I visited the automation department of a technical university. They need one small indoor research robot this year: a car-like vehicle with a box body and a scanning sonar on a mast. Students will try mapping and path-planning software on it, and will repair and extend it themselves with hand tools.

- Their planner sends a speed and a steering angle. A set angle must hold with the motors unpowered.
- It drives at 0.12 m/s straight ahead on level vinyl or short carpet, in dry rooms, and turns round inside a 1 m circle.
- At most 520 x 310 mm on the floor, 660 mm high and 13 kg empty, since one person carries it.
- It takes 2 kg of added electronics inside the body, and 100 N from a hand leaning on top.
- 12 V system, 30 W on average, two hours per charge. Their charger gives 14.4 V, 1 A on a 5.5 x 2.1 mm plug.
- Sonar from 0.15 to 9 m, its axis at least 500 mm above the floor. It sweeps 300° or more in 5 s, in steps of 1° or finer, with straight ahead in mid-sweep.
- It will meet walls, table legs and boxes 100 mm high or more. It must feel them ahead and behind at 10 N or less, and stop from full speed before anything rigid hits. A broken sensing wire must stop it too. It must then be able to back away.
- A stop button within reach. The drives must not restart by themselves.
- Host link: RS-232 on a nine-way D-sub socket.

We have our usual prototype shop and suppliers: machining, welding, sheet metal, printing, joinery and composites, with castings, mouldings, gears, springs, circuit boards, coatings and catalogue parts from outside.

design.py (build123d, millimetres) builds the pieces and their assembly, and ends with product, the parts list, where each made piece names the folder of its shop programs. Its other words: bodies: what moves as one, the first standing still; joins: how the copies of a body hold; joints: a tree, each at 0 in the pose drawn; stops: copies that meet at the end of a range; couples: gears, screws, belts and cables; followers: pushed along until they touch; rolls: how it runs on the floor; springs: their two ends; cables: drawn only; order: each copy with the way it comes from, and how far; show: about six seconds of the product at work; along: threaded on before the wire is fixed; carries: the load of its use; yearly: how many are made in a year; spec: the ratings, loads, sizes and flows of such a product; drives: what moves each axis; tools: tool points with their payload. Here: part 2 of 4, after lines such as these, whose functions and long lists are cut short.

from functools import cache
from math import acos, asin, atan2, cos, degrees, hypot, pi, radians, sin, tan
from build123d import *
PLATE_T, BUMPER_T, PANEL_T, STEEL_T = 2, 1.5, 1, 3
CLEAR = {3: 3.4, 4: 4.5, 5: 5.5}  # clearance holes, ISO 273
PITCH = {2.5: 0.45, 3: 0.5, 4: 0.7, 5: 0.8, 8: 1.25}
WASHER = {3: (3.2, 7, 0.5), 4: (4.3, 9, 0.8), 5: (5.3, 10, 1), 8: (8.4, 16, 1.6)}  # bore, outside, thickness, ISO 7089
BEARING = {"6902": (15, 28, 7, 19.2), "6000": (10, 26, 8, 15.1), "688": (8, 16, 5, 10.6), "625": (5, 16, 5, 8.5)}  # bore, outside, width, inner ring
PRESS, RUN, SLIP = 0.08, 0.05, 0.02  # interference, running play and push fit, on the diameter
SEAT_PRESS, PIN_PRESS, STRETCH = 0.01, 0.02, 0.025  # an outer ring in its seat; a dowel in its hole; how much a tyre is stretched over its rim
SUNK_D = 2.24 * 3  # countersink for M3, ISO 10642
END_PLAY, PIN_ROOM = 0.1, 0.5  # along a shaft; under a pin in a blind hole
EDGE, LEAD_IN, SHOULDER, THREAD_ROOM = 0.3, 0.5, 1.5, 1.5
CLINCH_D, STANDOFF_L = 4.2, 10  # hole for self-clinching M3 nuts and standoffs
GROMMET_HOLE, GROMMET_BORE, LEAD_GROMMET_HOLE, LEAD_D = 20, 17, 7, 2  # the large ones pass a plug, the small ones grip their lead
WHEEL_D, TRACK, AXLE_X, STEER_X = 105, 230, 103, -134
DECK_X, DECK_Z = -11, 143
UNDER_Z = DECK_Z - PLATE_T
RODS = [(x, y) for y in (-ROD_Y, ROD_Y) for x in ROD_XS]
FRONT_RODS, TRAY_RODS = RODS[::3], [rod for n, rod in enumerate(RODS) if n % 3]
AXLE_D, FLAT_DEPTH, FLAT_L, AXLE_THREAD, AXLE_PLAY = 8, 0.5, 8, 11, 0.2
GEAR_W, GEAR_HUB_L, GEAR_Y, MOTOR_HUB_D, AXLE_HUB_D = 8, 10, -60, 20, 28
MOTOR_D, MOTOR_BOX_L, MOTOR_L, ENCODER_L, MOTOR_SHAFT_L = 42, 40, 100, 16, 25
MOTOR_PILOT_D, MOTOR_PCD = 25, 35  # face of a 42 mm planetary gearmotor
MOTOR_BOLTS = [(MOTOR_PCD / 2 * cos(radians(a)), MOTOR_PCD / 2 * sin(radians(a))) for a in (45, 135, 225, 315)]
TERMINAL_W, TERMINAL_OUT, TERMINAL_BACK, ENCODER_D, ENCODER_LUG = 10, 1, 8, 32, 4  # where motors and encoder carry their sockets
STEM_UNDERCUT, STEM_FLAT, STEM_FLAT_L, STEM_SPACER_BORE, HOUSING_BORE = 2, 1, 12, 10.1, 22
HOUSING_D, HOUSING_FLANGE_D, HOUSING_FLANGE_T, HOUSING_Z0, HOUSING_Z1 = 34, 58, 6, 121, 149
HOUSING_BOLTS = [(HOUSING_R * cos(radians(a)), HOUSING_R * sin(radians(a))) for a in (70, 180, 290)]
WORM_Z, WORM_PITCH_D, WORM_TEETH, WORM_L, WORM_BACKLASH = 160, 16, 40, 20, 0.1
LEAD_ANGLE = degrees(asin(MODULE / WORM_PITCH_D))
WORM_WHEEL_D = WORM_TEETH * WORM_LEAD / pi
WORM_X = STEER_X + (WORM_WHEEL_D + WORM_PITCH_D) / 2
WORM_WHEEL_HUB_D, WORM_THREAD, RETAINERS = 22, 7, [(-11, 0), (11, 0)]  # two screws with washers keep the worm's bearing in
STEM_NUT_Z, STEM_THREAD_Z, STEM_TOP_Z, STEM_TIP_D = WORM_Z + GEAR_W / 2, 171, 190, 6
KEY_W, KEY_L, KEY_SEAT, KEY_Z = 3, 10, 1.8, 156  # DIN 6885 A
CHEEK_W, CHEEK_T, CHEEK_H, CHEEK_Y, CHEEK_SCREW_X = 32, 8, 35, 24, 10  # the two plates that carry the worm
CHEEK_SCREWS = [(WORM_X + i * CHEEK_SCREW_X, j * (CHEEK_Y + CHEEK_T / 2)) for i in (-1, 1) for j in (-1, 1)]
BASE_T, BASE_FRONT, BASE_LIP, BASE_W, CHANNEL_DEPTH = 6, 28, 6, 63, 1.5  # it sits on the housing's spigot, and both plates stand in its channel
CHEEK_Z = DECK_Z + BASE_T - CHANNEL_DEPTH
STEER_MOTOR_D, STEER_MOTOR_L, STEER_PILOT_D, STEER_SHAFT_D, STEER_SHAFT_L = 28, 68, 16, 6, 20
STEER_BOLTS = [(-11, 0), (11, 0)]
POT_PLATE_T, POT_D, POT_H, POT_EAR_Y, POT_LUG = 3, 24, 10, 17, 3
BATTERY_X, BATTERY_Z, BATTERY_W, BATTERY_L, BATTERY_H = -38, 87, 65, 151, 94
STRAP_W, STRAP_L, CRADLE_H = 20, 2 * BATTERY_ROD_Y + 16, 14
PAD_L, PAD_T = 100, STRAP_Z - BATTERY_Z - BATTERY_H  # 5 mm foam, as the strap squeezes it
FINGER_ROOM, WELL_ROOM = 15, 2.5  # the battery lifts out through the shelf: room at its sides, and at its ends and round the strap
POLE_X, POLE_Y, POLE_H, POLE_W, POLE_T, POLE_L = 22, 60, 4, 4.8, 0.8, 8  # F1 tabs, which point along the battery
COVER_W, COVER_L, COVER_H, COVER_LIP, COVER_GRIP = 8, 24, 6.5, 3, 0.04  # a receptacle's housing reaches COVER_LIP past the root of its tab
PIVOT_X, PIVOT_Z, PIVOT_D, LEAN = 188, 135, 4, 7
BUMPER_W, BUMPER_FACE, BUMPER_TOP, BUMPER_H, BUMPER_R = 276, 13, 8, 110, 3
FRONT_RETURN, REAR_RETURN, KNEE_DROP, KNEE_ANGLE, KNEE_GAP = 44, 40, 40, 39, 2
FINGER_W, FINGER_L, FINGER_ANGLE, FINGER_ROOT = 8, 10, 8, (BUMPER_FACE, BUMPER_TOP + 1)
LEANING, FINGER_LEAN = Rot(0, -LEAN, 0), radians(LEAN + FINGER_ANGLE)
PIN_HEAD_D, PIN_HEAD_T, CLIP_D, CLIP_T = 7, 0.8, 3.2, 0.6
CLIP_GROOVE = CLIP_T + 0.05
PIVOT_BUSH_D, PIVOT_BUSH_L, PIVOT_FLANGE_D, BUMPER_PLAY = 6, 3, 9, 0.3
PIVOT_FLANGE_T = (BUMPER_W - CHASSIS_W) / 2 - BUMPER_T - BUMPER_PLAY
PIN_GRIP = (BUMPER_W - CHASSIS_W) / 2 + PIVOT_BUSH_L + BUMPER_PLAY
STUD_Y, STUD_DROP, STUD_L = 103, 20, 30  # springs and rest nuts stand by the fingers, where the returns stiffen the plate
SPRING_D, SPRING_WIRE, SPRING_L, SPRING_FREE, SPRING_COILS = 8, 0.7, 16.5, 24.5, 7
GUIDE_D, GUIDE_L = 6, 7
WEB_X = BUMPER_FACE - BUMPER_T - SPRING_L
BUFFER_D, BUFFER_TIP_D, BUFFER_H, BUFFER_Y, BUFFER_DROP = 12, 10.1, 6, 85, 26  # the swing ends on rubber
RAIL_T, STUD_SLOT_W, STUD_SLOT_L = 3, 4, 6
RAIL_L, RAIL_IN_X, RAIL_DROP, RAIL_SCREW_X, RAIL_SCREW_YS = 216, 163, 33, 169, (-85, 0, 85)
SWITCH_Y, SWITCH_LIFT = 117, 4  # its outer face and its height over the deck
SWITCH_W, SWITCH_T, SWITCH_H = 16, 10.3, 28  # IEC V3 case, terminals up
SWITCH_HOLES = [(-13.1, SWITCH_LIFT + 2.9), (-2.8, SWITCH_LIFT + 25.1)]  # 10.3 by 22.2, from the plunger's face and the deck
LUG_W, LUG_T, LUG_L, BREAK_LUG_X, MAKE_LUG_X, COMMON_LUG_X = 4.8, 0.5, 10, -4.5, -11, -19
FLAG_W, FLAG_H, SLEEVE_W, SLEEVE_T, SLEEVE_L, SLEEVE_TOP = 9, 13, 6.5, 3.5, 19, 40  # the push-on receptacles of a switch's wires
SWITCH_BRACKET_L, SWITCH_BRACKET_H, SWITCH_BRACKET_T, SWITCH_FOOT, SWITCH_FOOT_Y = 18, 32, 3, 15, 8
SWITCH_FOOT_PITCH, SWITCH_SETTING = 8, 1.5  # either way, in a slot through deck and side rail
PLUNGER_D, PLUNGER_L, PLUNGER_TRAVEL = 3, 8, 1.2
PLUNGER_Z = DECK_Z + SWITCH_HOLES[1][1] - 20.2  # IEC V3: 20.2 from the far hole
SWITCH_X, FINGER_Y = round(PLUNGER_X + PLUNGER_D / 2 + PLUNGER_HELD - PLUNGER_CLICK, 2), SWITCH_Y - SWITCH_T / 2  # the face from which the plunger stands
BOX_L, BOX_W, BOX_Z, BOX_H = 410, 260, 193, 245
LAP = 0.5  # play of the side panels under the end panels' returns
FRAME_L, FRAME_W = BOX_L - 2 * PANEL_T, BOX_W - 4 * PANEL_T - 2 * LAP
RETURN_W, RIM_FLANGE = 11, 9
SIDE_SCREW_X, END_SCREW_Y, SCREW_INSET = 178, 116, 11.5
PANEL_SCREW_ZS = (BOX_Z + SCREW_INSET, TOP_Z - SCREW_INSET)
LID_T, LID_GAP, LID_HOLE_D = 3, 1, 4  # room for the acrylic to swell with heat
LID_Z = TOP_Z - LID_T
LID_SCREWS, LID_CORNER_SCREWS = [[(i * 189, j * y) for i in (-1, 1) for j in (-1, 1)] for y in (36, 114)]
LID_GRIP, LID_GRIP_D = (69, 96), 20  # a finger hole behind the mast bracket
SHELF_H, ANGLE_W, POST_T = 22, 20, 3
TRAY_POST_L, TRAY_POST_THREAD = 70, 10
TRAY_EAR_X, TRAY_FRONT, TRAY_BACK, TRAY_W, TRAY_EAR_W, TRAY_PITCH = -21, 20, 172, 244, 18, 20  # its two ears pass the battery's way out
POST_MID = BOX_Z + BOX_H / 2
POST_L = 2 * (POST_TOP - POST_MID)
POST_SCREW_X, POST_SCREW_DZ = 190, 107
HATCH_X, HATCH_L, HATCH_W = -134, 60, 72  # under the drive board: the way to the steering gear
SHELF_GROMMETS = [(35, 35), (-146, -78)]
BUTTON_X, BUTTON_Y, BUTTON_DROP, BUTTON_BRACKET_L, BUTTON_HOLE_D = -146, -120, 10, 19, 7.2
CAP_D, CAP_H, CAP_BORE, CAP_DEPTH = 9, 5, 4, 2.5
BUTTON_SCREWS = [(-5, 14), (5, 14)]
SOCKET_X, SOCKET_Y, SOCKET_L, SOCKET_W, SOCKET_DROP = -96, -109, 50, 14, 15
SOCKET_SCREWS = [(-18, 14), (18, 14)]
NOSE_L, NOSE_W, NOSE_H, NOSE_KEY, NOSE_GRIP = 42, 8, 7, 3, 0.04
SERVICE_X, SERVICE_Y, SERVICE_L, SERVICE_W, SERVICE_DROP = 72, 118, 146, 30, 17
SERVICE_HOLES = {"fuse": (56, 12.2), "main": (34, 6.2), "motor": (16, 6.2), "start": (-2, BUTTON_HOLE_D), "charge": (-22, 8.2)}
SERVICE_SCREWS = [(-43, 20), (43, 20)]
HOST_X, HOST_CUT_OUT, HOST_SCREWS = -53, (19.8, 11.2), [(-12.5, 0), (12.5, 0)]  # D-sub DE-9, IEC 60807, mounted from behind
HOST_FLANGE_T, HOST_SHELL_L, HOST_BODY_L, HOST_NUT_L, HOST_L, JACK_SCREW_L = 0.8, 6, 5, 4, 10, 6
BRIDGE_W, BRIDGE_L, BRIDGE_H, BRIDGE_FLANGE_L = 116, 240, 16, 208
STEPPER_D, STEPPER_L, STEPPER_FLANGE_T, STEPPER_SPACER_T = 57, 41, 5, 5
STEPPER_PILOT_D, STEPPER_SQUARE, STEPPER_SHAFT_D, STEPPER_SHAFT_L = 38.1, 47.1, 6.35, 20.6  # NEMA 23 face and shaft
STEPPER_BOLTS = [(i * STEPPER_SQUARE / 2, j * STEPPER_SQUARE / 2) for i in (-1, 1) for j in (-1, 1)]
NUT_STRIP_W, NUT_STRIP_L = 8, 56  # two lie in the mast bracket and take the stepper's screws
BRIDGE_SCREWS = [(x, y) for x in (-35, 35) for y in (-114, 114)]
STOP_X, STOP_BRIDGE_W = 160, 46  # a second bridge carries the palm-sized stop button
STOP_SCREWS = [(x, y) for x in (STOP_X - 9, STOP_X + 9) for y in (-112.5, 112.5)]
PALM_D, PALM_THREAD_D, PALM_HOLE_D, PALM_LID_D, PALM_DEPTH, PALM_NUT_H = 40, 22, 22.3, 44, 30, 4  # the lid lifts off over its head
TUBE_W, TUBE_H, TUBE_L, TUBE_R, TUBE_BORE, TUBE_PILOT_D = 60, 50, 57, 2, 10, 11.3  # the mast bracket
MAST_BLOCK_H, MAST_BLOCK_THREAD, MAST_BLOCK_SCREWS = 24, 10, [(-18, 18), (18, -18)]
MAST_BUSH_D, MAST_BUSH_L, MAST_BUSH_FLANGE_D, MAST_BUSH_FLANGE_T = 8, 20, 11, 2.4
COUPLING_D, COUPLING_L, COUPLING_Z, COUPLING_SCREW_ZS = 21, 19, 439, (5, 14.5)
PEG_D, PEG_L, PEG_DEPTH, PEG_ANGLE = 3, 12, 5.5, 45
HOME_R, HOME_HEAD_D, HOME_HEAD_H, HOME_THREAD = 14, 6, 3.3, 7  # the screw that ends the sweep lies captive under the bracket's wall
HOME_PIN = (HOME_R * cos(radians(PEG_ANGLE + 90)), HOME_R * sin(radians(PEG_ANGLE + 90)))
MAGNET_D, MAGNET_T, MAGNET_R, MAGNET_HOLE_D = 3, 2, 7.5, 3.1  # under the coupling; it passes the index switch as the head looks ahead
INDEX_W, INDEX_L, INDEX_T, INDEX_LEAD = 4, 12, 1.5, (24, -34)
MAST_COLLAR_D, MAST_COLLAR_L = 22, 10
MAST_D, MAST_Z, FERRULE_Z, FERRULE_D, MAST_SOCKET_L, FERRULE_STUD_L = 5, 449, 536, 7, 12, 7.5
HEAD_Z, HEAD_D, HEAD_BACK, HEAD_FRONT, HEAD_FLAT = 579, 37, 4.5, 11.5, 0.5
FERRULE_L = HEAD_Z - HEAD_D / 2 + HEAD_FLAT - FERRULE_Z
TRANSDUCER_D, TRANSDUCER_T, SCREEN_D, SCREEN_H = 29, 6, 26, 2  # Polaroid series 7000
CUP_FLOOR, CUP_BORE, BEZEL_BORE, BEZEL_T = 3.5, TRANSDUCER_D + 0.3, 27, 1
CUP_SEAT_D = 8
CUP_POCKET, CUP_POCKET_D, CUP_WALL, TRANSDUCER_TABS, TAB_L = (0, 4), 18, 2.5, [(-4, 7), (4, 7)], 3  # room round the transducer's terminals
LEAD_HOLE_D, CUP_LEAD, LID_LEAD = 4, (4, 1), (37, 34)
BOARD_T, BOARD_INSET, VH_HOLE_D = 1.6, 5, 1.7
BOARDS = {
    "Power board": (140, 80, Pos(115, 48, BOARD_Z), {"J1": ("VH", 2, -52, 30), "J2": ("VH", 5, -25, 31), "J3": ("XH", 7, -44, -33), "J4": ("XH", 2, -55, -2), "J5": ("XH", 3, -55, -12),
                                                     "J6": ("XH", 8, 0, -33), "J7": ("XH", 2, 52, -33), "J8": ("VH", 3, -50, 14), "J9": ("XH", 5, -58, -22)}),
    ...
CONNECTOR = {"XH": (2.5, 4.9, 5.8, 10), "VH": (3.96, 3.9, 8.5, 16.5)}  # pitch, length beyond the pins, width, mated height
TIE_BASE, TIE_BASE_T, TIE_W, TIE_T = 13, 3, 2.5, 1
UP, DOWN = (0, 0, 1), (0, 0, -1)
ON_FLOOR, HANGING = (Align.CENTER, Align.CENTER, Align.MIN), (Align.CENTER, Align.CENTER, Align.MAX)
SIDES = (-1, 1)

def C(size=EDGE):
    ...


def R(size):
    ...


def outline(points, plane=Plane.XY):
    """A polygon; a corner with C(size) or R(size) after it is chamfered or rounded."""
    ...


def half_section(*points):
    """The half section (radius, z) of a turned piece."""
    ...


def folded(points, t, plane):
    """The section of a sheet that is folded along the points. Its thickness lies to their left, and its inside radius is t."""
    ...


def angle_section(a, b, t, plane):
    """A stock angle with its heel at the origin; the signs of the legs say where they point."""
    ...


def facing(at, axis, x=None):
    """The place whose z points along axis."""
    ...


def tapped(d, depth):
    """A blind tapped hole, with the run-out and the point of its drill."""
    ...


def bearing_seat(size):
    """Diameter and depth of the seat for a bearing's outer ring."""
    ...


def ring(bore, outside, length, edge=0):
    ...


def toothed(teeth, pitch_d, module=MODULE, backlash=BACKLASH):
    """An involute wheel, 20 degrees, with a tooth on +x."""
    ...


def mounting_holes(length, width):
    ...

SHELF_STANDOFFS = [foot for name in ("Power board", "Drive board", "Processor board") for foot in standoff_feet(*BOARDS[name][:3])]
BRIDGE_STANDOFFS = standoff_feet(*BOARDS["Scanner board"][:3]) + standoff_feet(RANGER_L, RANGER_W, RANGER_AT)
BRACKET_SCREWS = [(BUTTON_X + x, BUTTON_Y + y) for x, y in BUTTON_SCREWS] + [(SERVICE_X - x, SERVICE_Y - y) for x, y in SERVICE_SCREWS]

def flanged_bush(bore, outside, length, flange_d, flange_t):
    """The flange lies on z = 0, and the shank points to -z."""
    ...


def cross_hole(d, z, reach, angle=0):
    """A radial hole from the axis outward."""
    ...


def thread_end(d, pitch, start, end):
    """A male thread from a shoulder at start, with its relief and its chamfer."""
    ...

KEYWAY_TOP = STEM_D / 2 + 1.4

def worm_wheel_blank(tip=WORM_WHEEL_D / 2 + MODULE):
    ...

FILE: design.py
def make_worm_wheel():  # origin in the middle of its teeth
    twist = degrees(GEAR_W * tan(radians(LEAD_ANGLE)) / WORM_WHEEL_D)
    teeth = toothed(WORM_TEETH, WORM_WHEEL_D, backlash=WORM_BACKLASH)
    with BuildPart() as wheel:
        loft([Pos(0, 0, j * GEAR_W / 2) * Rot(0, 0, j * twist) * teeth for j in SIDES], ruled=True)
        Hole(WORM_WHEEL_HUB_D / 2)
        revolve(worm_wheel_blank(WORM_WHEEL_HUB_D / 2 + 1))
        with Locations((KEYWAY_TOP / 2, 0)):
            Box(KEYWAY_TOP, KEY_W, 4 * GEAR_W, mode=Mode.SUBTRACT)
    return wheel.part


CHANNEL_X, CHANNEL_W = WORM_X - STEER_X, CHEEK_W + RUN
BASE_SCREWS = [(x - STEER_X, y) for x, y in CHEEK_SCREWS]


def worm_base_blank():
    with BuildPart() as blank:
        back = CHANNEL_X + CHEEK_W / 2 + BASE_LIP
        extrude(outline([(x, j * BASE_W / 2, R(4)) for x, j in ((-BASE_FRONT, -1), (back, -1), (back, 1), (-BASE_FRONT, 1))]), BASE_T, dir=DOWN)
    return blank.part


def make_worm_base():  # bore and channel set the worm's distance from its wheel; origin on the stem, in its top
    with BuildPart() as base:
        add(worm_base_blank())
        Hole((HOUSING_D + SLIP) / 2)
        chamfer(base.edges().filter_by(GeomType.CIRCLE).filter_by(lambda e: e.radius > 5).sort_by(Axis.Z)[0], LEAD_IN)
        with Locations((CHANNEL_X, 0)):
            Box(CHANNEL_W, BASE_W, CHANNEL_DEPTH, align=HANGING, mode=Mode.SUBTRACT)
        with Locations(*HOUSING_BOLTS):
            Hole(CLEAR[4] / 2)
        with Locations(*BASE_SCREWS):
            Hole(CLEAR[3] / 2)
    return base.part


CHEEK_LOW, CHEEK_HIGH = CHEEK_Z - WORM_Z, DECK_Z + CHEEK_H - WORM_Z


def cheek():
    """An upright plate between base and pot plate; origin on the worm's axis, in the face toward the worm."""
    with BuildPart() as plate:
        with Locations((0, (CHEEK_LOW + CHEEK_HIGH) / 2)):
            Box(CHEEK_W, CHEEK_HIGH - CHEEK_LOW, CHEEK_T, align=HANGING)
        with Locations(*[facing((i * CHEEK_SCREW_X, y, -CHEEK_T / 2), (0, way, 0)) for i in SIDES for y, way in ((CHEEK_LOW, -1), (CHEEK_HIGH, 1))]):
            add(tapped(3, 7), mode=Mode.SUBTRACT)
    return plate.part


def make_steering_motor_plate():
    with BuildPart() as plate:
        add(cheek())
        Hole((STEER_PILOT_D + RUN) / 2)
        chamfer(plate.edges().filter_by(GeomType.CIRCLE).filter_by(lambda e: e.radius > 5), EDGE)
        with Locations(*STEER_BOLTS):
            Hole(CLEAR[3] / 2)
    return plate.part


def make_worm_bearing_block():
    seat, width = bearing_seat("625")
    with BuildPart() as block:
        add(cheek())
        revolve(half_section((0, 0), (seat / 2 + LEAD_IN, 0), (seat / 2, -LEAD_IN), (seat / 2, -width), (seat / 2 - SHOULDER, -width), (seat / 2 - SHOULDER, -CHEEK_T), (0, -CHEEK_T)), mode=Mode.SUBTRACT)
        with Locations(*RETAINERS):
            Hole(3 / 2)
    return block.part


def make_pot_plate():  # origin on the stem
    near, far, half = WORM_X - STEER_X - CHEEK_W / 2, WORM_X - STEER_X + CHEEK_W / 2, CHEEK_Y + CHEEK_T + 1
    side = [(far, half, R(3)), (near - 2, half, R(3)), (-POT_D / 2 - 2, POT_EAR_Y + 3, R(5))]
    with BuildPart() as plate:
        extrude(outline(side + [(x, -y, corner) for x, y, corner in side[::-1]]), POT_PLATE_T)
        Hole(STEM_TIP_D / 2 + 1)
        with Locations(*[(0, j * POT_EAR_Y) for j in SIDES]):
            Hole(3 / 2)
        with Locations(*BASE_SCREWS):
            Hole(CLEAR[3] / 2)
    return plate.part


# Bumpers

def along(point, angle, length):
    """The point that lies length further on, at angle from +z toward +x."""
    return point[0] + length * sin(radians(angle)), point[1] + length * cos(radians(angle))


def bumper_channel(depth, height):
    """The plate with its two returns, whose free corners are rounded; origin in the top of its outer face."""
    with BuildPart() as channel:
        extrude(folded([(-depth, -BUMPER_W / 2), (0, -BUMPER_W / 2), (0, BUMPER_W / 2), (-depth, BUMPER_W / 2)], BUMPER_T, Plane.XY), -height)
        fillet(channel.edges().filter_by(Axis.Y).group_by(Axis.X)[0], BUMPER_R)
    return channel.part


def bumper_top(depth, height):
    """What both bumpers share: the hanging plate, its two fingers, and the holes for pins and studs. Origin on the pivot."""
    with BuildPart() as bumper:
        with Locations((BUMPER_FACE, 0, BUMPER_TOP)):
            add(bumper_channel(depth, height))
        for j in SIDES:
            finger = [(BUMPER_FACE, BUMPER_TOP), FINGER_ROOT, along(FINGER_ROOT, -FINGER_ANGLE, FINGER_L)]
            extrude(folded(finger, BUMPER_T, Plane.XZ.offset(j * FINGER_Y)), FINGER_W / 2, both=True)
        with Locations(facing((0, 0, 0), (0, 1, 0))):
            Hole(PIVOT_D / 2)
        with Locations(*[facing((BUMPER_FACE, j * STUD_Y, -STUD_DROP), (1, 0, 0)) for j in SIDES]):
            Hole(3 / 2)
    return bumper.part


def make_front_bumper():
    return bumper_top(FRONT_RETURN, BUMPER_H)


def make_rear_bumper():
    knee, down = (BUMPER_FACE, BUMPER_TOP - KNEE_DROP), 180 - KNEE_ANGLE
    below = along(knee, down, KNEE_GAP)
    with BuildPart() as bumper:
        add(bumper_top(REAR_RETURN, KNEE_DROP - KNEE_GAP))
        extrude(folded([below, knee, along(knee, 0, KNEE_GAP)], BUMPER_T, Plane.XZ), BUMPER_W / 2 - 3.5 * BUMPER_T, both=True)
        with Locations(Pos(below[0], 0, below[1]) * Rot(0, -KNEE_ANGLE, 0)):
            add(bumper_channel(REAR_RETURN, BUMPER_H - KNEE_DROP - KNEE_GAP))
    return bumper.part


def make_bumper_rail():  # origin on the pivot; its web lies parallel to the bumper and seats springs and buffers
    top, foot = UNDER_Z - PIVOT_Z, (LEANING * Pos(WEB_X, 0, -RAIL_DROP)).position
    corner = (WEB_X / cos(radians(LEAN)) - top * tan(radians(LEAN)), top)
    with BuildPart() as rail:
        extrude(folded([(foot.X, foot.Z), corner, (RAIL_IN_X - PIVOT_X, top)], RAIL_T, Plane.XZ), RAIL_L / 2, both=True)
        with Locations(*[(RAIL_SCREW_X - PIVOT_X, y, top) for y in RAIL_SCREW_YS]):
            Hole(3 / 2, RAIL_T)
        with BuildSketch(Plane(LEANING * facing((WEB_X, 0, (STUD_SLOT_L - STUD_SLOT_W) / 2 - STUD_DROP), (1, 0, 0)))):  # the studs rise as the bumper swings
            with Locations(*[(j * STUD_Y, 0) for j in SIDES]):
                SlotOverall(STUD_SLOT_L, STUD_SLOT_W, rotation=90)
        extrude(amount=-RAIL_T, mode=Mode.SUBTRACT)
    return rail.part


def make_pivot_bush():  # pressed into a side rail; its flange spaces the bumper
    return flanged_bush(PIVOT_D, PIVOT_BUSH_D + PIN_PRESS, PIVOT_BUSH_L, PIVOT_FLANGE_D, PIVOT_FLANGE_T)


def make_pivot_pin():  # groove to DIN 6799, 3.2
    r, groove = (PIVOT_D - RUN) / 2, -PIN_GRIP - CLIP_GROOVE
    with BuildPart() as pin:
        revolve(half_section((0, PIN_HEAD_T), (PIN_HEAD_D / 2, PIN_HEAD_T, C()), (PIN_HEAD_D / 2, 0), (r, 0), (r, -PIN_GRIP), (CLIP_D / 2, -PIN_GRIP), (CLIP_D / 2, groove), (r, groove), (r, groove - 1.5, C()), (0, groove - 1.5)))
    return pin.part


def make_bumper_spring():
    return ring(SPRING_D - 2 * SPRING_WIRE, SPRING_D, SPRING_L)


def make_spring_guide():  # screwed onto the stud, it centres the spring
    return ring(3, GUIDE_D, GUIDE_L)


def make_switch_bracket():
    """Drilled for either hand. Origin in the middle of its heel; the foot points to +y."""
    with BuildPart() as bracket:
        extrude(angle_section(SWITCH_FOOT, SWITCH_BRACKET_H, SWITCH_BRACKET_T, Plane.YZ), SWITCH_BRACKET_L / 2, both=True)
        with Locations(*[(i * SWITCH_FOOT_PITCH / 2, SWITCH_FOOT_Y) for i in SIDES]):
            Hole(3 / 2)
        with Locations(*[facing((i * (x + SWITCH_W / 2), 0, z), (0, 1, 0)) for x, z in SWITCH_HOLES for i in SIDES]):
            Hole(3 / 2, SWITCH_BRACKET_T)
    return bracket.part


# Box

def make_shelf():  # origin in its underside
    x, y, bend = FRAME_L / 2, FRAME_W / 2, 2 * PLATE_T
    with BuildPart() as shelf:
        extrude(folded([(-y, SHELF_H), (-y, 0), (y, 0), (y, SHELF_H)], PLATE_T, Plane.YZ), x - bend, both=True)
        extrude(folded([(-x, SHELF_H), (-x, 0), (x, 0), (x, SHELF_H)], PLATE_T, Plane.XZ), y - bend - 1, both=True)
        with BuildSketch():
            with Locations(*RODS):
                Circle(CLEAR[4] / 2)
            with Locations(*[(foot.position.X, foot.position.Y) for foot in SHELF_STANDOFFS]):
                Circle(CLINCH_D / 2)
            with Locations(*SHELF_GROMMETS):
                Circle(GROMMET_HOLE / 2)
            with Locations(*BRACKET_SCREWS):
                Circle(CLEAR[3] / 2)
            with Locations((SOCKET_X, SOCKET_Y)):
                RectangleRounded(SOCKET_L + 0.6, SOCKET_W + 0.6, 1)
                with Locations(*SOCKET_SCREWS):
                    Circle(CLINCH_D / 2)
            with Locations((BATTERY_X, 0)):
                RectangleRounded(BATTERY_W + 2 * FINGER_ROOM, BATTERY_L + 2 * WELL_ROOM, 4)
                RectangleRounded(STRAP_W + 2 * WELL_ROOM, STRAP_L + 2 * WELL_ROOM, 6)
            with Locations((HATCH_X, 0)):
                RectangleRounded(HATCH_L, HATCH_W, 6)
        extrude(amount=PLATE_T, mode=Mode.SUBTRACT)
        for j in SIDES:
            with Locations(facing((j * SIDE_SCREW_X, 0, SCREW_INSET), (0, 1, 0))):
                Hole(CLINCH_D / 2)
            with Locations(*[facing((i * POST_SCREW_X, j * y, POST_MID - POST_SCREW_DZ - BOX_Z), (0, j, 0)) for i in SIDES]):
                CounterSinkHole(CLEAR[3] / 2, SUNK_D / 2, PLATE_T, 90)
            with Locations(facing((0, j * END_SCREW_Y, SCREW_INSET), (1, 0, 0))):
                Hole(CLEAR[3] / 2)
    return shelf.part


def make_tray_post():  # a hexagon spacer, tapped at both ends
    with BuildPart() as post:
        with BuildSketch():
            RegularPolygon(7 / 2, 6, major_radius=False)
        extrude(amount=TRAY_POST_L)
        with Locations(Pos(0, 0, TRAY_POST_L), facing((0, 0, 0), DOWN)):
            Hole(4 / 2, TRAY_POST_THREAD)
    return post.part


def make_tray():  # for the added electronics; origin in its underside, under the mast
    with BuildPart() as tray:
        with BuildSketch():
            with Locations(((TRAY_EAR_X + TRAY_BACK) / 2, 0)):
                RectangleRounded(TRAY_BACK - TRAY_EAR_X, TRAY_W, 4)
            with Locations((TRAY_EAR_X, 0)):
                RectangleRounded(2 * (TRAY_FRONT - TRAY_EAR_X), TRAY_W - 2 * TRAY_EAR_W, 4, mode=Mode.SUBTRACT)
            with Locations(*TRAY_RODS):
                Circle(CLEAR[4] / 2, mode=Mode.SUBTRACT)
            with Locations(((TRAY_FRONT + TRAY_BACK) / 2, 0)), GridLocations(TRAY_PITCH, TRAY_PITCH, 7, 11):
                Circle(CLEAR[3] / 2, mode=Mode.SUBTRACT)
        extrude(amount=PLATE_T)
    return tray.part


POST_X, POST_Y = FRAME_L / 2 - PLATE_T, FRAME_W / 2 - PLATE_T


def make_corner_post():  # origin in the middle of its heel
    with BuildPart() as post:
        extrude(angle_section(-ANGLE_W, -ANGLE_W, POST_T, Plane.XY), POST_L / 2, both=True)
        with Locations(*[facing((POST_SCREW_X - POST_X, 0, j * POST_SCREW_DZ), (0, 1, 0)) for j in SIDES]):
            Hole(3 / 2)
        with Locations(*[facing((0, END_SCREW_Y - POST_Y, z - POST_MID), (1, 0, 0)) for z in PANEL_SCREW_ZS]):
            Hole(3 / 2)
    return post.part


LONG_RAIL_L, LONG_RAIL_Z = 2 * POST_X - 1, LID_Z - PLATE_T


def make_long_rail():
    with BuildPart() as rail:
        extrude(angle_section(-ANGLE_W, -ANGLE_W, PLATE_T, Plane.YZ), LONG_RAIL_L / 2, both=True)
        for i in SIDES:
            with Locations(facing((i * SIDE_SCREW_X, 0, PANEL_SCREW_ZS[1] - LONG_RAIL_Z), (0, 1, 0))):
                Hole(CLINCH_D / 2)
            with Locations(facing((i * POST_SCREW_X, 0, POST_MID + POST_SCREW_DZ - LONG_RAIL_Z), (0, 1, 0))):
                CounterSinkHole(CLEAR[3] / 2, SUNK_D / 2, PLATE_T, 90)
        with Locations(*[(x, y - FRAME_W / 2) for x, y in BRIDGE_SCREWS + LID_CORNER_SCREWS if y > 0],
                       *[(i * x, y - FRAME_W / 2) for x, y in STOP_SCREWS if y > 0 for i in SIDES]):  # drilled for either side
            Hole(CLINCH_D / 2)
    return rail.part


def make_end_rail():
    with BuildPart() as rail:
        extrude(angle_section(-ANGLE_W, -ANGLE_W, PLATE_T, Plane.XZ), FRAME_W / 2, both=True)
        with Locations(*[facing((0, j * END_SCREW_Y, PANEL_SCREW_ZS[1] - LID_Z), (1, 0, 0)) for j in SIDES]):
            Hole(CLEAR[3] / 2)
        with Locations(*[(x - FRAME_L / 2, y) for x, y in LID_SCREWS if x > 0]):
            Hole(CLINCH_D / 2)
        with Locations(*[(x - FRAME_L / 2, y) for x, y in LID_CORNER_SCREWS if x > 0]):
            Hole(CLEAR[3] / 2)
    return rail.part


def make_side_panel():
    """Origin in the middle of its lower edge; it faces +y."""
    with BuildPart() as panel:
        extrude(folded([(0, 0), (0, BOX_H), (PANEL_T + LAP - RIM_FLANGE, BOX_H)], PANEL_T, Plane.YZ), BOX_L / 2 - RETURN_W - 0.5, both=True)
        Box(BOX_L - 5 * PANEL_T, PANEL_T, BOX_H - 2 * PANEL_T, align=(Align.CENTER, Align.MAX, Align.MIN))
        with Locations(*[facing((i * SIDE_SCREW_X, 0, z - BOX_Z), (0, 1, 0)) for i in SIDES for z in PANEL_SCREW_ZS]):
            Hole(CLEAR[3] / 2)
    return panel.part


def make_end_panel():
    """Origin in the middle of its lower edge; it faces +x, and its returns lap over the side panels."""
    y = BOX_W / 2
    with BuildPart() as panel:
        extrude(folded([(-RETURN_W, -y), (0, -y), (0, y), (-RETURN_W, y)], PANEL_T, Plane.XY), BOX_H - 2 * PANEL_T)
        extrude(folded([(0, 0), (0, BOX_H), (-RIM_FLANGE, BOX_H)], PANEL_T, Plane.XZ), y - 3 * PANEL_T, both=True)
        with Locations(*[facing((0, j * END_SCREW_Y, z - BOX_Z), (1, 0, 0)) for j in SIDES for z in PANEL_SCREW_ZS]):
            Hole(CLEAR[3] / 2)
    return panel.part


def make_lid():
    with BuildPart() as lid:
        with BuildSketch():
            RectangleRounded(BOX_L - 2 * (RIM_FLANGE + LID_GAP), BOX_W - 2 * (RIM_FLANGE + LID_GAP), 2)
            RectangleRounded(TUBE_W + 2 * LID_GAP, TUBE_L + 2 * LID_GAP, 1, mode=Mode.SUBTRACT)
            SlotCenterPoint((TUBE_W / 2, TUBE_L / 2), LID_LEAD, LEAD_GROMMET_HOLE + 4, mode=Mode.SUBTRACT)  # the way of the head's lead
            SlotCenterPoint((INDEX_LEAD[0], -TUBE_L / 2), INDEX_LEAD, LEAD_GROMMET_HOLE + 4, mode=Mode.SUBTRACT)
            with Locations(LID_GRIP):
                Circle(LID_GRIP_D / 2, mode=Mode.SUBTRACT)
            with Locations((STOP_X, 0)):
                Circle(PALM_LID_D / 2, mode=Mode.SUBTRACT)
            with Locations(*LID_SCREWS, *LID_CORNER_SCREWS):
                Circle(LID_HOLE_D / 2, mode=Mode.SUBTRACT)
        extrude(amount=LID_T)
    return lid.part


def make_button_bracket():
    """A length of angle under the shelf; it faces -y."""
    with BuildPart() as bracket:
        extrude(angle_section(ANGLE_W, -ANGLE_W, PLATE_T, Plane.YZ), BUTTON_BRACKET_L / 2, both=True)
        with Locations(facing((0, 0, -BUTTON_DROP), (0, 1, 0))):
            Hole(BUTTON_HOLE_D / 2)
        with Locations(*BUTTON_SCREWS):
            Hole(CLINCH_D / 2)
    return bracket.part


def d_shape(width, height, plane=Plane.XY):
    """The outline of a D-sub shell, whose sides slope by 10 degrees."""
    wide, narrow, y = width / 2, width / 2 - height * tan(radians(10)), height / 2
    return outline([(-narrow, -y, R(2.5)), (narrow, -y, R(2.5)), (wide, y, R(2.5)), (-wide, y, R(2.5))], plane)


def make_service_bracket():  # it hangs under the shelf and faces -y
    with BuildPart() as bracket:
        extrude(folded([(SERVICE_W, 0), (0, 0), (0, -SERVICE_W)], PLATE_T, Plane.YZ), SERVICE_L / 2, both=True)
        for x, d in SERVICE_HOLES.values():
            with Locations(facing((x, 0, -SERVICE_DROP), (0, 1, 0))):
                Hole(d / 2)
        host = facing((HOST_X, 0, -SERVICE_DROP), (0, -1, 0))
        extrude(d_shape(*HOST_CUT_OUT, Plane(host)), -PLATE_T, mode=Mode.SUBTRACT)
        with Locations(host), Locations(*HOST_SCREWS):
            Hole(3.2 / 2)
        with Locations(*SERVICE_SCREWS):
            Hole(CLINCH_D / 2)
    return bracket.part

# Scanner

def make_scanner_bridge():  # origin in its top
    x = BRIDGE_W / 2
    with BuildPart() as bridge:
        extrude(folded([(x, -BRIDGE_H), (x, 0), (-x, 0), (-x, -BRIDGE_H)], PLATE_T, Plane.XZ), BRIDGE_FLANGE_L / 2, both=True)
        with BuildSketch():
            RectangleRounded(BRIDGE_W - 8 * PLATE_T, BRIDGE_L, 4)
        extrude(amount=-PLATE_T)
        Hole(STEPPER_PILOT_D / 2 + 0.1)
        with Locations(*STEPPER_BOLTS):
            Hole(CLEAR[4] / 2)
        with Locations(*BRIDGE_SCREWS):
            CounterSinkHole(CLEAR[3] / 2, SUNK_D / 2, PLATE_T, 90)
        with Locations(*[(foot.position.X, foot.position.Y) for foot in BRIDGE_STANDOFFS]):
            Hole(CLINCH_D / 2)
        with Locations(LID_LEAD, INDEX_LEAD):
            Hole(LEAD_GROMMET_HOLE / 2)
    return bridge.part


def make_stop_bridge():  # origin in its top
    x = STOP_BRIDGE_W / 2
    with BuildPart() as bridge:
        extrude(folded([(x, -BRIDGE_H), (x, 0), (-x, 0), (-x, -BRIDGE_H)], PLATE_T, Plane.XZ), BRIDGE_FLANGE_L / 2, both=True)
        with BuildSketch():
            RectangleRounded(STOP_BRIDGE_W - 8 * PLATE_T, BRIDGE_L, 4)
        extrude(amount=-PLATE_T)
        Hole(PALM_HOLE_D / 2)
        with Locations(*[(sx - STOP_X, sy) for sx, sy in STOP_SCREWS]):
            CounterSinkHole(CLEAR[3] / 2, SUNK_D / 2, PLATE_T, 90)
    return bridge.part


def make_stepper_spacer():  # it lowers the stepper, so that its shaft ends in the middle of the coupling
    with BuildPart() as spacer:
        with BuildSketch():
            RectangleRounded(STEPPER_D, STEPPER_D, 5)
        extrude(amount=STEPPER_SPACER_T)
        Hole(STEPPER_PILOT_D / 2 + 0.1)
        with Locations(*STEPPER_BOLTS):
            Hole(CLEAR[4] / 2)
    return spacer.part


def make_nut_strip():  # origin in its middle
    with BuildPart() as strip:
        Box(NUT_STRIP_W, NUT_STRIP_L, STEEL_T)
        with Locations(*[(0, j * STEPPER_SQUARE / 2) for j in SIDES]):
            Hole(4 / 2)
    return strip.part


def make_mast_bracket():
    """A length of rectangular tube; origin in its middle."""
    with BuildPart() as bracket:
        with BuildSketch(Plane.XZ):
            RectangleRounded(TUBE_W, TUBE_H, TUBE_R)
            Rectangle(TUBE_W - 2 * PLATE_T, TUBE_H - 2 * PLATE_T, mode=Mode.SUBTRACT)
        extrude(amount=TUBE_L / 2, both=True)
        with Locations((0, 0, TUBE_H / 2)):
            Hole(TUBE_PILOT_D / 2, PLATE_T)
            with Locations(*MAST_BLOCK_SCREWS):
                Hole(CLEAR[3] / 2, PLATE_T)
        with Locations((0, 0, PLATE_T - TUBE_H / 2)):
            Hole(TUBE_BORE / 2, PLATE_T)
            with Locations(*STEPPER_BOLTS):
                Hole(CLEAR[4] / 2, PLATE_T)
    return bracket.part


def make_mast_block():
    """Origin in its top."""
    with BuildPart() as block:
        Box(TUBE_W - 2 * PLATE_T - 1, TUBE_L, MAST_BLOCK_H, align=HANGING)
        Hole(MAST_BUSH_D / 2)
        with Locations(*MAST_BLOCK_SCREWS):
            add(tapped(3, MAST_BLOCK_THREAD), mode=Mode.SUBTRACT)
        with Locations(HOME_PIN):
            CounterBoreHole(CLEAR[3] / 2, HOME_HEAD_D / 2, HOME_HEAD_H, MAST_BLOCK_H - HOME_THREAD)
            Hole(3 / 2)
    return block.part


def make_mast_bush():  # its shank is knurled
    return flanged_bush(MAST_D + 2 * RUN, MAST_BUSH_D + PRESS, MAST_BUSH_L, MAST_BUSH_FLANGE_D, MAST_BUSH_FLANGE_T)


def make_coupling():
    motor, mast, step, r = (STEPPER_SHAFT_D + SLIP) / 2, (MAST_D + SLIP) / 2, MAST_Z - COUPLING_Z, COUPLING_D / 2
    with BuildPart() as coupling:
        revolve(half_section((motor, 0, C()), (r, 0, C(LEAD_IN)), (r, COUPLING_L, C(LEAD_IN)), (mast, COUPLING_L, C()), (mast, step), (motor, step)))
        for z in COUPLING_SCREW_ZS:
            add(cross_hole(3, z, COUPLING_D, -90), mode=Mode.SUBTRACT)
        with Locations(Rot(0, 0, PEG_ANGLE) * facing((r, 0, COUPLING_SCREW_ZS[1]), (1, 0, 0))):
            Hole((PEG_D - PIN_PRESS) / 2, PEG_DEPTH + PIN_ROOM)
        with Locations((MAGNET_R, 0)):
            Hole(MAGNET_HOLE_D / 2, MAGNET_T)
    return coupling.part


def make_mast_collar():
    with BuildPart() as collar:
        revolve(half_section(((MAST_D + SLIP) / 2, 0, C()), (MAST_COLLAR_D / 2, 0, C()), (MAST_COLLAR_D / 2, MAST_COLLAR_L, C(1)), ((MAST_D + SLIP) / 2, MAST_COLLAR_L, C())))
        add(cross_hole(3, MAST_COLLAR_L / 2, MAST_COLLAR_D, 90), mode=Mode.SUBTRACT)
    return collar.part


MAST_L = FERRULE_Z + MAST_SOCKET_L - MAST_Z


def make_mast_rod():
    """It has no flat, so that the head can be aimed before the coupling's screw is tightened."""
    with BuildPart() as rod:
        Cylinder(MAST_D / 2, MAST_L, align=ON_FLOOR)
        chamfer(rod.edges().filter_by(GeomType.CIRCLE), EDGE)
    return rod.part


def make_ferrule():
    top, socket, pilot = FERRULE_L + FERRULE_STUD_L, (MAST_D + RUN) / 2, MAST_D / 2 - 0.1
    with BuildPart() as ferrule:
        revolve(half_section((0, MAST_SOCKET_L + PIN_ROOM), (pilot, MAST_SOCKET_L + PIN_ROOM), (pilot, MAST_SOCKET_L), (socket, MAST_SOCKET_L), (socket, 0, C()),
                             (FERRULE_D / 2, 0, C()), (FERRULE_D / 2, FERRULE_L, C()), *thread_end(4, PITCH[4], FERRULE_L, top), (0, top)))
    return ferrule.part


CUP_SEAT_Y = HEAD_FLAT - HEAD_D / 2


def cup_section():
    return half_section((0, -HEAD_BACK), (HEAD_D / 2, -HEAD_BACK, C(0.8)), (HEAD_D / 2, HEAD_FRONT), (CUP_BORE / 2, HEAD_FRONT, C()), (CUP_BORE / 2, CUP_FLOOR), (0, CUP_FLOOR))


def make_sensor_cup():
    """It looks along +z; the mast stands on -y."""
    with BuildPart() as cup:
        revolve(cup_section())
        with Locations((*CUP_POCKET, CUP_FLOOR)):
            Hole(CUP_POCKET_D / 2, CUP_FLOOR + HEAD_BACK - CUP_WALL)
        with Locations(facing((0, CUP_SEAT_Y, 0), (0, -1, 0))):
            Cylinder(CUP_SEAT_D / 2, 2, align=ON_FLOOR, mode=Mode.SUBTRACT)
            add(tapped(4, FERRULE_STUD_L + THREAD_ROOM), mode=Mode.SUBTRACT)
        with Locations(CUP_LEAD):
            Hole(LEAD_HOLE_D / 2)
    return cup.part


BEZEL_L = HEAD_FRONT - CUP_FLOOR - TRANSDUCER_T


def make_bezel():
    return flanged_bush(BEZEL_BORE, CUP_BORE + PRESS, BEZEL_L, HEAD_D, BEZEL_T)


# Boards

def bare_board(length, width, sockets=()):
    pitch = CONNECTOR["VH"][0]
    with BuildPart() as board:
        with BuildSketch():
            Rectangle(length, width)
            with Locations(*mounting_holes(length, width)):
                Circle(3.2 / 2, mode=Mode.SUBTRACT)
            for series, ways, x, y in sockets:
                if series == "VH":
                    with Locations((x, y)), GridLocations(pitch, 0, ways, 1):
                        Circle(VH_HOLE_D / 2, mode=Mode.SUBTRACT)
        extrude(amount=BOARD_T)
    return board.part


def circuit_board(name):
    length, width, _, sockets = BOARDS[name]
    return bare_board(length, width, sockets.values())


def make_power_board():
    return circuit_board("Power board")


def make_drive_board():
    return circuit_board("Drive board")


def make_processor_board():
    return circuit_board("Processor board")


def make_scanner_board():
    return circuit_board("Scanner board")


# Standard parts

KEY_SIZE = {3: 2, 4: 2.5, 5: 3}


def shank(d, length):
    return (d / 2, 0), (d / 2, -length, C(0.12 * d)), (0, -length)


@cache
def button_screw(d, length):  # ISO 7380
    head, high = 1.9 * d / 2, 0.55 * d
    with BuildPart() as screw:
        revolve(half_section((0, 0), *shank(d, length)))
        with BuildSketch(Plane.XZ):
            with BuildLine():
                Polyline((0.4 * d, high), (0, high), (0, 0), (head, 0), (head, 0.15 * high))
                RadiusArc((head, 0.15 * high), (0.4 * d, high), -d)
            make_face()
        revolve()
        with BuildSketch(Plane.XY.offset(high)):
            RegularPolygon(KEY_SIZE[d] / 2, 6, major_radius=False)
        extrude(amount=-0.6 * high, mode=Mode.SUBTRACT)
    return screw.part


@cache
def cap_screw(d, length):  # ISO 4762
    head = {3: 5.5, 4: 7}[d] / 2
    with BuildPart() as screw:
        revolve(half_section((0, d), (head, d, C(0.1 * d)), (head, 0), *shank(d, length)))
        with BuildSketch(Plane.XY.offset(d)):
            RegularPolygon(KEY_SIZE[d + 1] / 2, 6, major_radius=False)
        extrude(amount=-0.55 * d, mode=Mode.SUBTRACT)
    return screw.part


@cache
def countersunk_screw(d, length):  # ISO 10642
    with BuildPart() as screw:
        revolve(half_section((0, 0), (1.12 * d, 0), (d / 2, -0.62 * d), *shank(d, length)[1:]))
        with BuildSketch():
            RegularPolygon(KEY_SIZE[d] / 2, 6, major_radius=False)
        extrude(amount=-0.37 * d, mode=Mode.SUBTRACT)
    return screw.part


@cache
def set_screw(d, length):  # ISO 4026
    with BuildPart() as screw:
        revolve(half_section((0, 0), *shank(d, length)))
        with BuildSketch():
            RegularPolygon(d / 4, 6, major_radius=False)
        extrude(amount=-0.39 * length, mode=Mode.SUBTRACT)
    return screw.part


@cache
def nut(d, flats, height, insert=0):
    """A hexagon nut; insert is the height of a locknut's collar."""
    with BuildPart() as part:
        with BuildSketch():
            RegularPolygon(flats / 2, 6, major_radius=False)
        extrude(amount=height)
        corner, cone = flats * 0.58, flats * 0.06
        revolve(half_section((0, 0), (flats / 2, 0), (corner, cone), (corner, height - cone), (flats / 2, height), (0, height)), mode=Mode.INTERSECT)
        if insert:
            revolve(half_section((0, height), (0.47 * flats, height), (0.47 * flats, height + insert, C(0.07 * flats)), (0, height + insert)))
        Hole(d / 2)
    return part.part


@cache
def washer(d):
    return ring(*WASHER[d])


@cache
def pin(d, length):
    with BuildPart() as part:
        Cylinder(d / 2, length, align=ON_FLOOR)
        chamfer(part.edges().filter_by(GeomType.CIRCLE), 0.1 * d)
    return part.part


@cache
def threaded_rod(d, length):
    with BuildPart() as rod:
        revolve(half_section((0, 0), *shank(d, length)))
    return rod.part


def make_clinch_nut():
    with BuildPart() as part:
        revolve(half_section((3 / 2, -0.9), (CLINCH_D / 2, -0.9), (CLINCH_D / 2, 0), (6.3 / 2, 0), (6.3 / 2, 1.5), (3 / 2, 1.5)))
    return part.part


def make_stud():
    with BuildPart() as stud:
        revolve(half_section((0, 0), (3 / 2, 0), (3 / 2, STUD_L, C(0.36)), (0, STUD_L)))
    return stud.part


def make_e_clip():  # DIN 6799
    with BuildPart() as clip:
        with BuildSketch():
            Circle(7 / 2)
            Circle(CLIP_D / 2, mode=Mode.SUBTRACT)
            Polygon((0, -1.3), (4, -1.5), (4, 1.5), (0, 1.3), align=None, mode=Mode.SUBTRACT)
        extrude(amount=CLIP_T)
    return clip.part


@cache
def inner_ring(size):
    bore, _, width, inner = BEARING[size]
    with BuildPart() as part:
        revolve(half_section((bore / 2, 0, C(0.2)), (inner / 2, 0), (inner / 2, width), (bore / 2, width, C(0.2))))
    return part.part


@cache
def outer_ring(size):
    _, outside, width, inner = BEARING[size]
    shield, lip = inner / 2 + 0.1, outside / 2 - (outside - inner) / 4
    with BuildPart() as part:
        revolve(half_section((shield, 0.3), (lip, 0.3), (lip, 0), (outside / 2, 0, C(0.2)), (outside / 2, width, C(0.2)), (lip, width), (lip, width - 0.3), (shield, width - 0.3)))
    return part.part


def make_key():
    with BuildPart() as key:
        with BuildSketch():
            SlotOverall(KEY_L, KEY_W)
        extrude(amount=KEY_W)
    return key.part


@cache
def grommet(d, inside):
    hole, bore = d / 2, inside / 2
    with BuildPart() as part:
        revolve(half_section((bore, -1.5, R(0.6)), (hole + 1.2, -1.5, R(0.6)), (hole + 1.2, 0), (hole, 0), (hole, PLATE_T), (hole + 1.2, PLATE_T), (hole + 1.2, PLATE_T + 1.5, R(0.6)), (bore, PLATE_T + 1.5, R(0.6))))
    return part.part


def make_head_grommet():
    return flanged_bush(LEAD_D, LEAD_HOLE_D + 0.2, CUP_WALL + 0.5, 6, 1)


def make_buffer():
    with BuildPart() as buffer:
        Cone(BUFFER_TIP_D / 2, BUFFER_D / 2, BUFFER_H, align=HANGING)
    return buffer.part


def make_battery_pad():
    with BuildPart() as pad:
        Box(STRAP_W, PAD_L, PAD_T, align=HANGING)
    return pad.part


def make_magnet():
    with BuildPart() as magnet:
        Cylinder(MAGNET_D / 2, MAGNET_T, align=ON_FLOOR)
        chamfer(magnet.edges().filter_by(GeomType.CIRCLE), 0.15)
    return magnet.part


def make_cable_clip():
    with BuildPart() as clip:
        Box(14, 18, 1.5, align=HANGING)
        extrude(folded([(-7, -1), (-7, -9), (7, -9), (7, -1)], 1, Plane.YZ), 3, both=True)
    return clip.part


@cache
def cable_tie(bundle):
    """A tie on its self-adhesive base; the leads run along x."""
    with BuildPart() as tie:
        Box(TIE_BASE, TIE_BASE, TIE_BASE_T, align=ON_FLOOR)
        with BuildSketch(Plane.YZ):
            with Locations((0, TIE_BASE_T + bundle / 2)):
                Circle(bundle / 2 + TIE_T)
                with Locations((0, bundle / 2 + 1.5 * TIE_T)):  # the lock
                    Rectangle(4, 3 * TIE_T)
                Circle(bundle / 2, mode=Mode.SUBTRACT)
        extrude(amount=TIE_W / 2, both=True)
    return tie.part



def output_shaft(d, length, flat, depth=6):
    """A motor's shaft with its flat on +x; depth of it stands in the case."""
    with BuildPart() as shaft:
        revolve(half_section((0, -depth), (d / 2, -depth), (d / 2, length, C()), (0, length)))
        with Locations((d / 2, 0, length)):
            Box(2 * FLAT_DEPTH, d, flat, align=HANGING, mode=Mode.SUBTRACT)
    return shaft.part


def gearmotor(d, box_l, length, pilot, shaft, bolts, thread):
    with BuildPart() as case:
        bore, can = (shaft + RUN) / 2, d / 2 - 1
        revolve(half_section((0, -6), (bore, -6), (bore, 2), (pilot / 2, 2, C()), (pilot / 2, 0), (d / 2, 0, C(LEAD_IN)), (d / 2, -box_l, C(LEAD_IN)), (can, -box_l), (can, -length, R(1.5)), (0, -length)))
        with Locations(*bolts):
            Hole(thread / 2, 7)
        with Locations((0, 0, TERMINAL_BACK - length)):  # the terminal block
            Box(d + 2 * TERMINAL_OUT, TERMINAL_W, TERMINAL_W)
    return case.part


def make_drive_motor():
    return gearmotor(MOTOR_D, MOTOR_BOX_L, MOTOR_L, MOTOR_PILOT_D, AXLE_D, MOTOR_BOLTS, 4)


def make_encoder():
    with BuildPart() as encoder:
        revolve(half_section((0, 0), (ENCODER_D / 2, 0), (ENCODER_D / 2, -ENCODER_L, R(2)), (0, -ENCODER_L)))
        with Locations((-ENCODER_D / 2, 0, -ENCODER_L / 2)):
            Box(2 * ENCODER_LUG, 13, 7)
    return encoder.part


def make_steering_motor():
    return gearmotor(STEER_MOTOR_D, 24, STEER_MOTOR_L, STEER_PILOT_D, STEER_SHAFT_D, STEER_BOLTS, 3)


def make_stepper():
    with BuildPart() as stepper:
        with BuildSketch():
            RectangleRounded(STEPPER_D, STEPPER_D, 5)
            with Locations(*STEPPER_BOLTS):
                Circle(5 / 2, mode=Mode.SUBTRACT)
        extrude(amount=-STEPPER_FLANGE_T)
        revolve(half_section((0, 1.6), (STEPPER_PILOT_D / 2, 1.6, C()), (STEPPER_PILOT_D / 2, 0), (STEPPER_D / 2 - 0.3, 0), (STEPPER_D / 2 - 0.3, -STEPPER_L, C(1.5)), (0, -STEPPER_L)))
        Hole((STEPPER_SHAFT_D + RUN) / 2, 6)
        with Locations(facing((-STEPPER_D / 2, 0, 8 - STEPPER_L), (1, 0, 0))):  # the leads' grommet
            Cylinder(4, 4)
    return stepper.part


POT_ROTOR_D = 12


def make_potentiometer():
    with BuildPart() as pot:
        with BuildSketch():
            SlotCenterToCenter(2 * POT_EAR_Y, 8, rotation=90)
        extrude(amount=2)
        Cylinder(POT_D / 2, POT_H, align=ON_FLOOR)
        with Locations((-POT_D / 2, 0, POT_H / 2)):
            Box(2 * POT_LUG, 11, 6)
        with Locations((0, 0, POT_H)):
            CounterBoreHole(STEM_TIP_D / 2 + 1, (POT_ROTOR_D + RUN) / 2, POT_H - 1)
        with Locations(*[(0, j * POT_EAR_Y) for j in SIDES]):
            Hole(CLEAR[3] / 2)
    return pot.part


def make_pot_rotor():
    with BuildPart() as rotor:
        with BuildSketch(Plane.XY.offset(1)):
            Circle(POT_ROTOR_D / 2)
            Circle((STEM_TIP_D + SLIP) / 2, mode=Mode.SUBTRACT)
            with Locations((STEM_TIP_D / 2, 0)):
                Rectangle(2 * STEM_FLAT - SLIP, STEM_TIP_D)
        extrude(amount=POT_H - 1)
    return rotor.part


def make_battery():
    with BuildPart() as battery:
        with BuildSketch():
            RectangleRounded(BATTERY_W, BATTERY_L, 3)
        extrude(amount=BATTERY_H)
        with Locations(*[(i * POLE_X, POLE_Y, BATTERY_H) for i in SIDES]):
            Box(POLE_W, POLE_T, POLE_H + POLE_T / 2, align=(Align.CENTER, Align.MIN, Align.MIN))
            with Locations((0, -POLE_L / 2, POLE_H)):
                Box(POLE_W, POLE_L, POLE_T)
    return battery.part


def make_pole_receptacle():
    """Its housing covers the tab on top and at both sides. Origin on the battery, under the tab's root."""
    with BuildPart() as receptacle:
        with BuildSketch(Plane.XZ.offset(-COVER_LIP)):
            with Locations((0, COVER_H / 2 + EDGE)):
                RectangleRounded(COVER_W, COVER_H, 1.2)
        extrude(amount=COVER_L)
        with Locations((0, -1, 0)):
            Box(POLE_W + 0.6, COVER_LIP + 1, POLE_H + POLE_T, align=(Align.CENTER, Align.MIN, Align.MIN), mode=Mode.SUBTRACT)
        with Locations((0, -POLE_L / 2, POLE_H)):
            Box(POLE_W, POLE_L, POLE_T - COVER_GRIP, mode=Mode.SUBTRACT)
        with Locations(facing((0, COVER_LIP - COVER_L, POLE_H), (0, -1, 0))):  # the lead's way in
            Hole(4 / 2, COVER_L - COVER_LIP - POLE_L + PIN_ROOM)
    return receptacle.part


def make_index_switch():
    """A flat Hall switch with its sleeved legs; origin under its element, the legs toward -y."""
    with BuildPart() as switch:
        with Locations((0, (INDEX_W - INDEX_L) / 2)):
            Box(INDEX_W, INDEX_L, INDEX_T, align=ON_FLOOR)
    return switch.part


def make_microswitch():
    """Origin on the deck under the face from which the plunger stands."""
    with BuildPart() as switch:
        with BuildSketch(Plane.XZ):
            with Locations((-SWITCH_W / 2, SWITCH_LIFT + SWITCH_H / 2)):
                RectangleRounded(SWITCH_W, SWITCH_H, 2.5)
            with Locations(*SWITCH_HOLES):
                Circle(3.1 / 2, mode=Mode.SUBTRACT)
        extrude(amount=SWITCH_T / 2, both=True)
        with Locations((BREAK_LUG_X, 0, SWITCH_LIFT + SWITCH_H)):
            Box(LUG_T, LUG_W, LUG_L, align=ON_FLOOR)
        with Locations((MAKE_LUG_X, 0, SWITCH_LIFT + SWITCH_H)):
            Box(SLEEVE_T, FLAG_W, FLAG_H, align=ON_FLOOR)
        with Locations((COMMON_LUG_X, 0, SLEEVE_TOP)):
            Box(SLEEVE_T, SLEEVE_W, SLEEVE_L, align=HANGING)
        root = SLEEVE_TOP - SLEEVE_L - 3
        extrude(folded([(COMMON_LUG_X - LUG_T / 2, root + 4), (COMMON_LUG_X - LUG_T / 2, root), (1 - SWITCH_W, root)], LUG_T, Plane.XZ), LUG_W / 2, both=True)
        with Locations(facing((0, 0, PLUNGER_Z - DECK_Z), (1, 0, 0))):
            Hole((PLUNGER_D + RUN) / 2, PLUNGER_L)
    return switch.part


def make_plunger():
    """Origin in the centre of its round tip."""
    r = PLUNGER_D / 2
    with BuildPart() as plunger:
        Sphere(r)
        Cylinder(r, PLUNGER_L - r, align=HANGING)
    return plunger.part


TOGGLE_BUSH, BUTTON_BUSH = (6, 5), (7, 3)  # thread, and how far it stands out of the panel
PANEL_PITCH, PANEL_NUT_H = 0.75, 1.8


def make_toggle_switch():
    """Origin in the panel's face."""
    d, out = TOGGLE_BUSH
    with BuildPart() as switch:
        with Locations((0, 0, -PLATE_T)):
            Box(13, 8, 11, align=HANGING)
        with Locations((-4.6, 0, -13), (4.6, 0, -13)):
            Box(0.8, 0.8, 5.1, align=HANGING)
        revolve(half_section((0, -PLATE_T), (d / 2, -PLATE_T), (d / 2, out), (1.35, out), (1.65, 14.8, R(1.4)), (0, 14.8)))
    return switch.part


def make_push_button():
    """Origin in the panel's face."""
    d, out = BUTTON_BUSH
    with BuildPart() as switch:
        revolve(half_section((0, -14), (4.75, -14), (4.75, -PLATE_T), (d / 2, -PLATE_T), (d / 2, out), (CAP_BORE / 2, out), (CAP_BORE / 2, 8), (0, 8)))
        with Locations((-2.6, 0, -14), (2.6, 0, -14)):
            Box(0.8, 0.6, 5.1, align=HANGING)
    return switch.part


def make_button_cap():
    with BuildPart() as cap:
        revolve(half_section((0, CAP_DEPTH), (CAP_BORE / 2, CAP_DEPTH), (CAP_BORE / 2, 0, C()), (CAP_D / 2, 0), (CAP_D / 2, CAP_H, R(1.5)), (0, CAP_H)))
    return cap.part


def make_palm_button():
    """Origin in the top of its bridge."""
    r = PALM_THREAD_D / 2
    with BuildPart() as button:
        revolve(half_section((0, -PALM_DEPTH), (r - 1, -PALM_DEPTH), (r - 1, -12), (r, -12), (r, 0), (15, 0), (15, 9), (PALM_D / 2, 12), (PALM_D / 2, 24, R(4)), (0, 24)))
    return button.part


def make_charge_socket():
    with BuildPart() as jack:
        revolve(half_section((0, -13), (3.25, -13), (3.25, -8), (4, -8), (4, 0), (5, 0), (5, 2), (2.8, 2), (2.8, -7), (1, -7), (1, 0), (0, 0)))
    return jack.part


FUSE_L, FUSE_BODY_D, BOOT_FROM, BOOT_TO, BOOT_STRETCH = 32, 10, 19, 39, 0.04


def make_fuse_holder():
    with BuildPart() as holder:
        revolve(half_section((0, 5 - FUSE_L), (FUSE_BODY_D / 2, 5 - FUSE_L), (FUSE_BODY_D / 2, -10), (6, -10), (6, 0), (7.5, 0), (7.5, 2.5), (5.5, 2.5), (5.5, 9, R(1)), (0, 9)))
        with Locations((-3, 0, 5 - FUSE_L), (3, 0, 5 - FUSE_L)):
            Box(0.8, 4.8, 5, align=HANGING)
    return holder.part


def make_fuse_boot():
    """It grips the holder's body and covers both tabs; origin in the panel's face."""
    grip, r = FUSE_BODY_D * (1 - BOOT_STRETCH) / 2, FUSE_BODY_D / 2 + 1.2
    with BuildPart() as boot:
        revolve(half_section((grip, -BOOT_FROM), (r, -BOOT_FROM), (r, -BOOT_TO, R(0.8)), (grip, -BOOT_TO)))
    return boot.part


def make_host_socket():
    """Origin in the face of its flange, which lies against the back of the panel."""
    with BuildPart() as socket:
        with BuildSketch():
            RectangleRounded(30.8, 12.5, 1)
        extrude(amount=-HOST_FLANGE_T)
        extrude(d_shape(16.3, 7.9), HOST_SHELL_L)
        extrude(d_shape(19.2, 10.7), -HOST_BODY_L)
        Box(13, 5, HOST_L, align=HANGING)  # the solder cups, under their sleeves
        with Locations(*HOST_SCREWS):  # its own riveted nuts
            Cylinder(5 / 2, HOST_NUT_L, align=HANGING)
            Hole(3 / 2)
        with Locations(*[(2.77 * (k - (ways - 1) / 2), y, HOST_SHELL_L) for ways, y in ((5, 1.42), (4, -1.42)) for k in range(ways)]):
            Hole(1.1 / 2, 5)
    return socket.part


def make_jack_screw():
    """With the panel, its head stands as high as the socket's shell."""
    high = HOST_SHELL_L - PLATE_T
    with BuildPart() as screw:
        with BuildSketch():
            RegularPolygon(5 / 2, 6, major_radius=False)
        extrude(amount=high)
        revolve(half_section((0, 0), *shank(3, JACK_SCREW_L)))
        with Locations((0, 0, high)):  # 4-40 UNC, for the plug's screws
            Hole(2.85 / 2, high - 1)
    return screw.part


SOCKET_H = 7


def plug_nose(z, grip=0):
    x, y = NOSE_L / 2, (NOSE_W + grip) / 2
    return outline([(-x, -y), (x, -y), (x, y, C(NOSE_KEY)), (-x, y)], Plane.XY.offset(z))


def make_harness_socket():
    """Origin in the top of the shelf."""
    with BuildPart() as socket:
        with BuildSketch(Plane.XY.offset(SOCKET_H)):
            RectangleRounded(SOCKET_L, SOCKET_W, 1)
        extrude(amount=-SOCKET_H - PLATE_T - SOCKET_DROP)
        with BuildSketch():
            with Locations((0, 6)):
                RectangleRounded(SOCKET_L + 4, 26, 2)
            with Locations(*SOCKET_SCREWS):
                Circle(CLEAR[3] / 2, mode=Mode.SUBTRACT)
        extrude(amount=2)
        extrude(plug_nose(-PLATE_T - SOCKET_DROP), NOSE_H + PIN_ROOM, mode=Mode.SUBTRACT)
    return socket.part


PLUG_SCREWS = [(0, -6), (17, -7)]
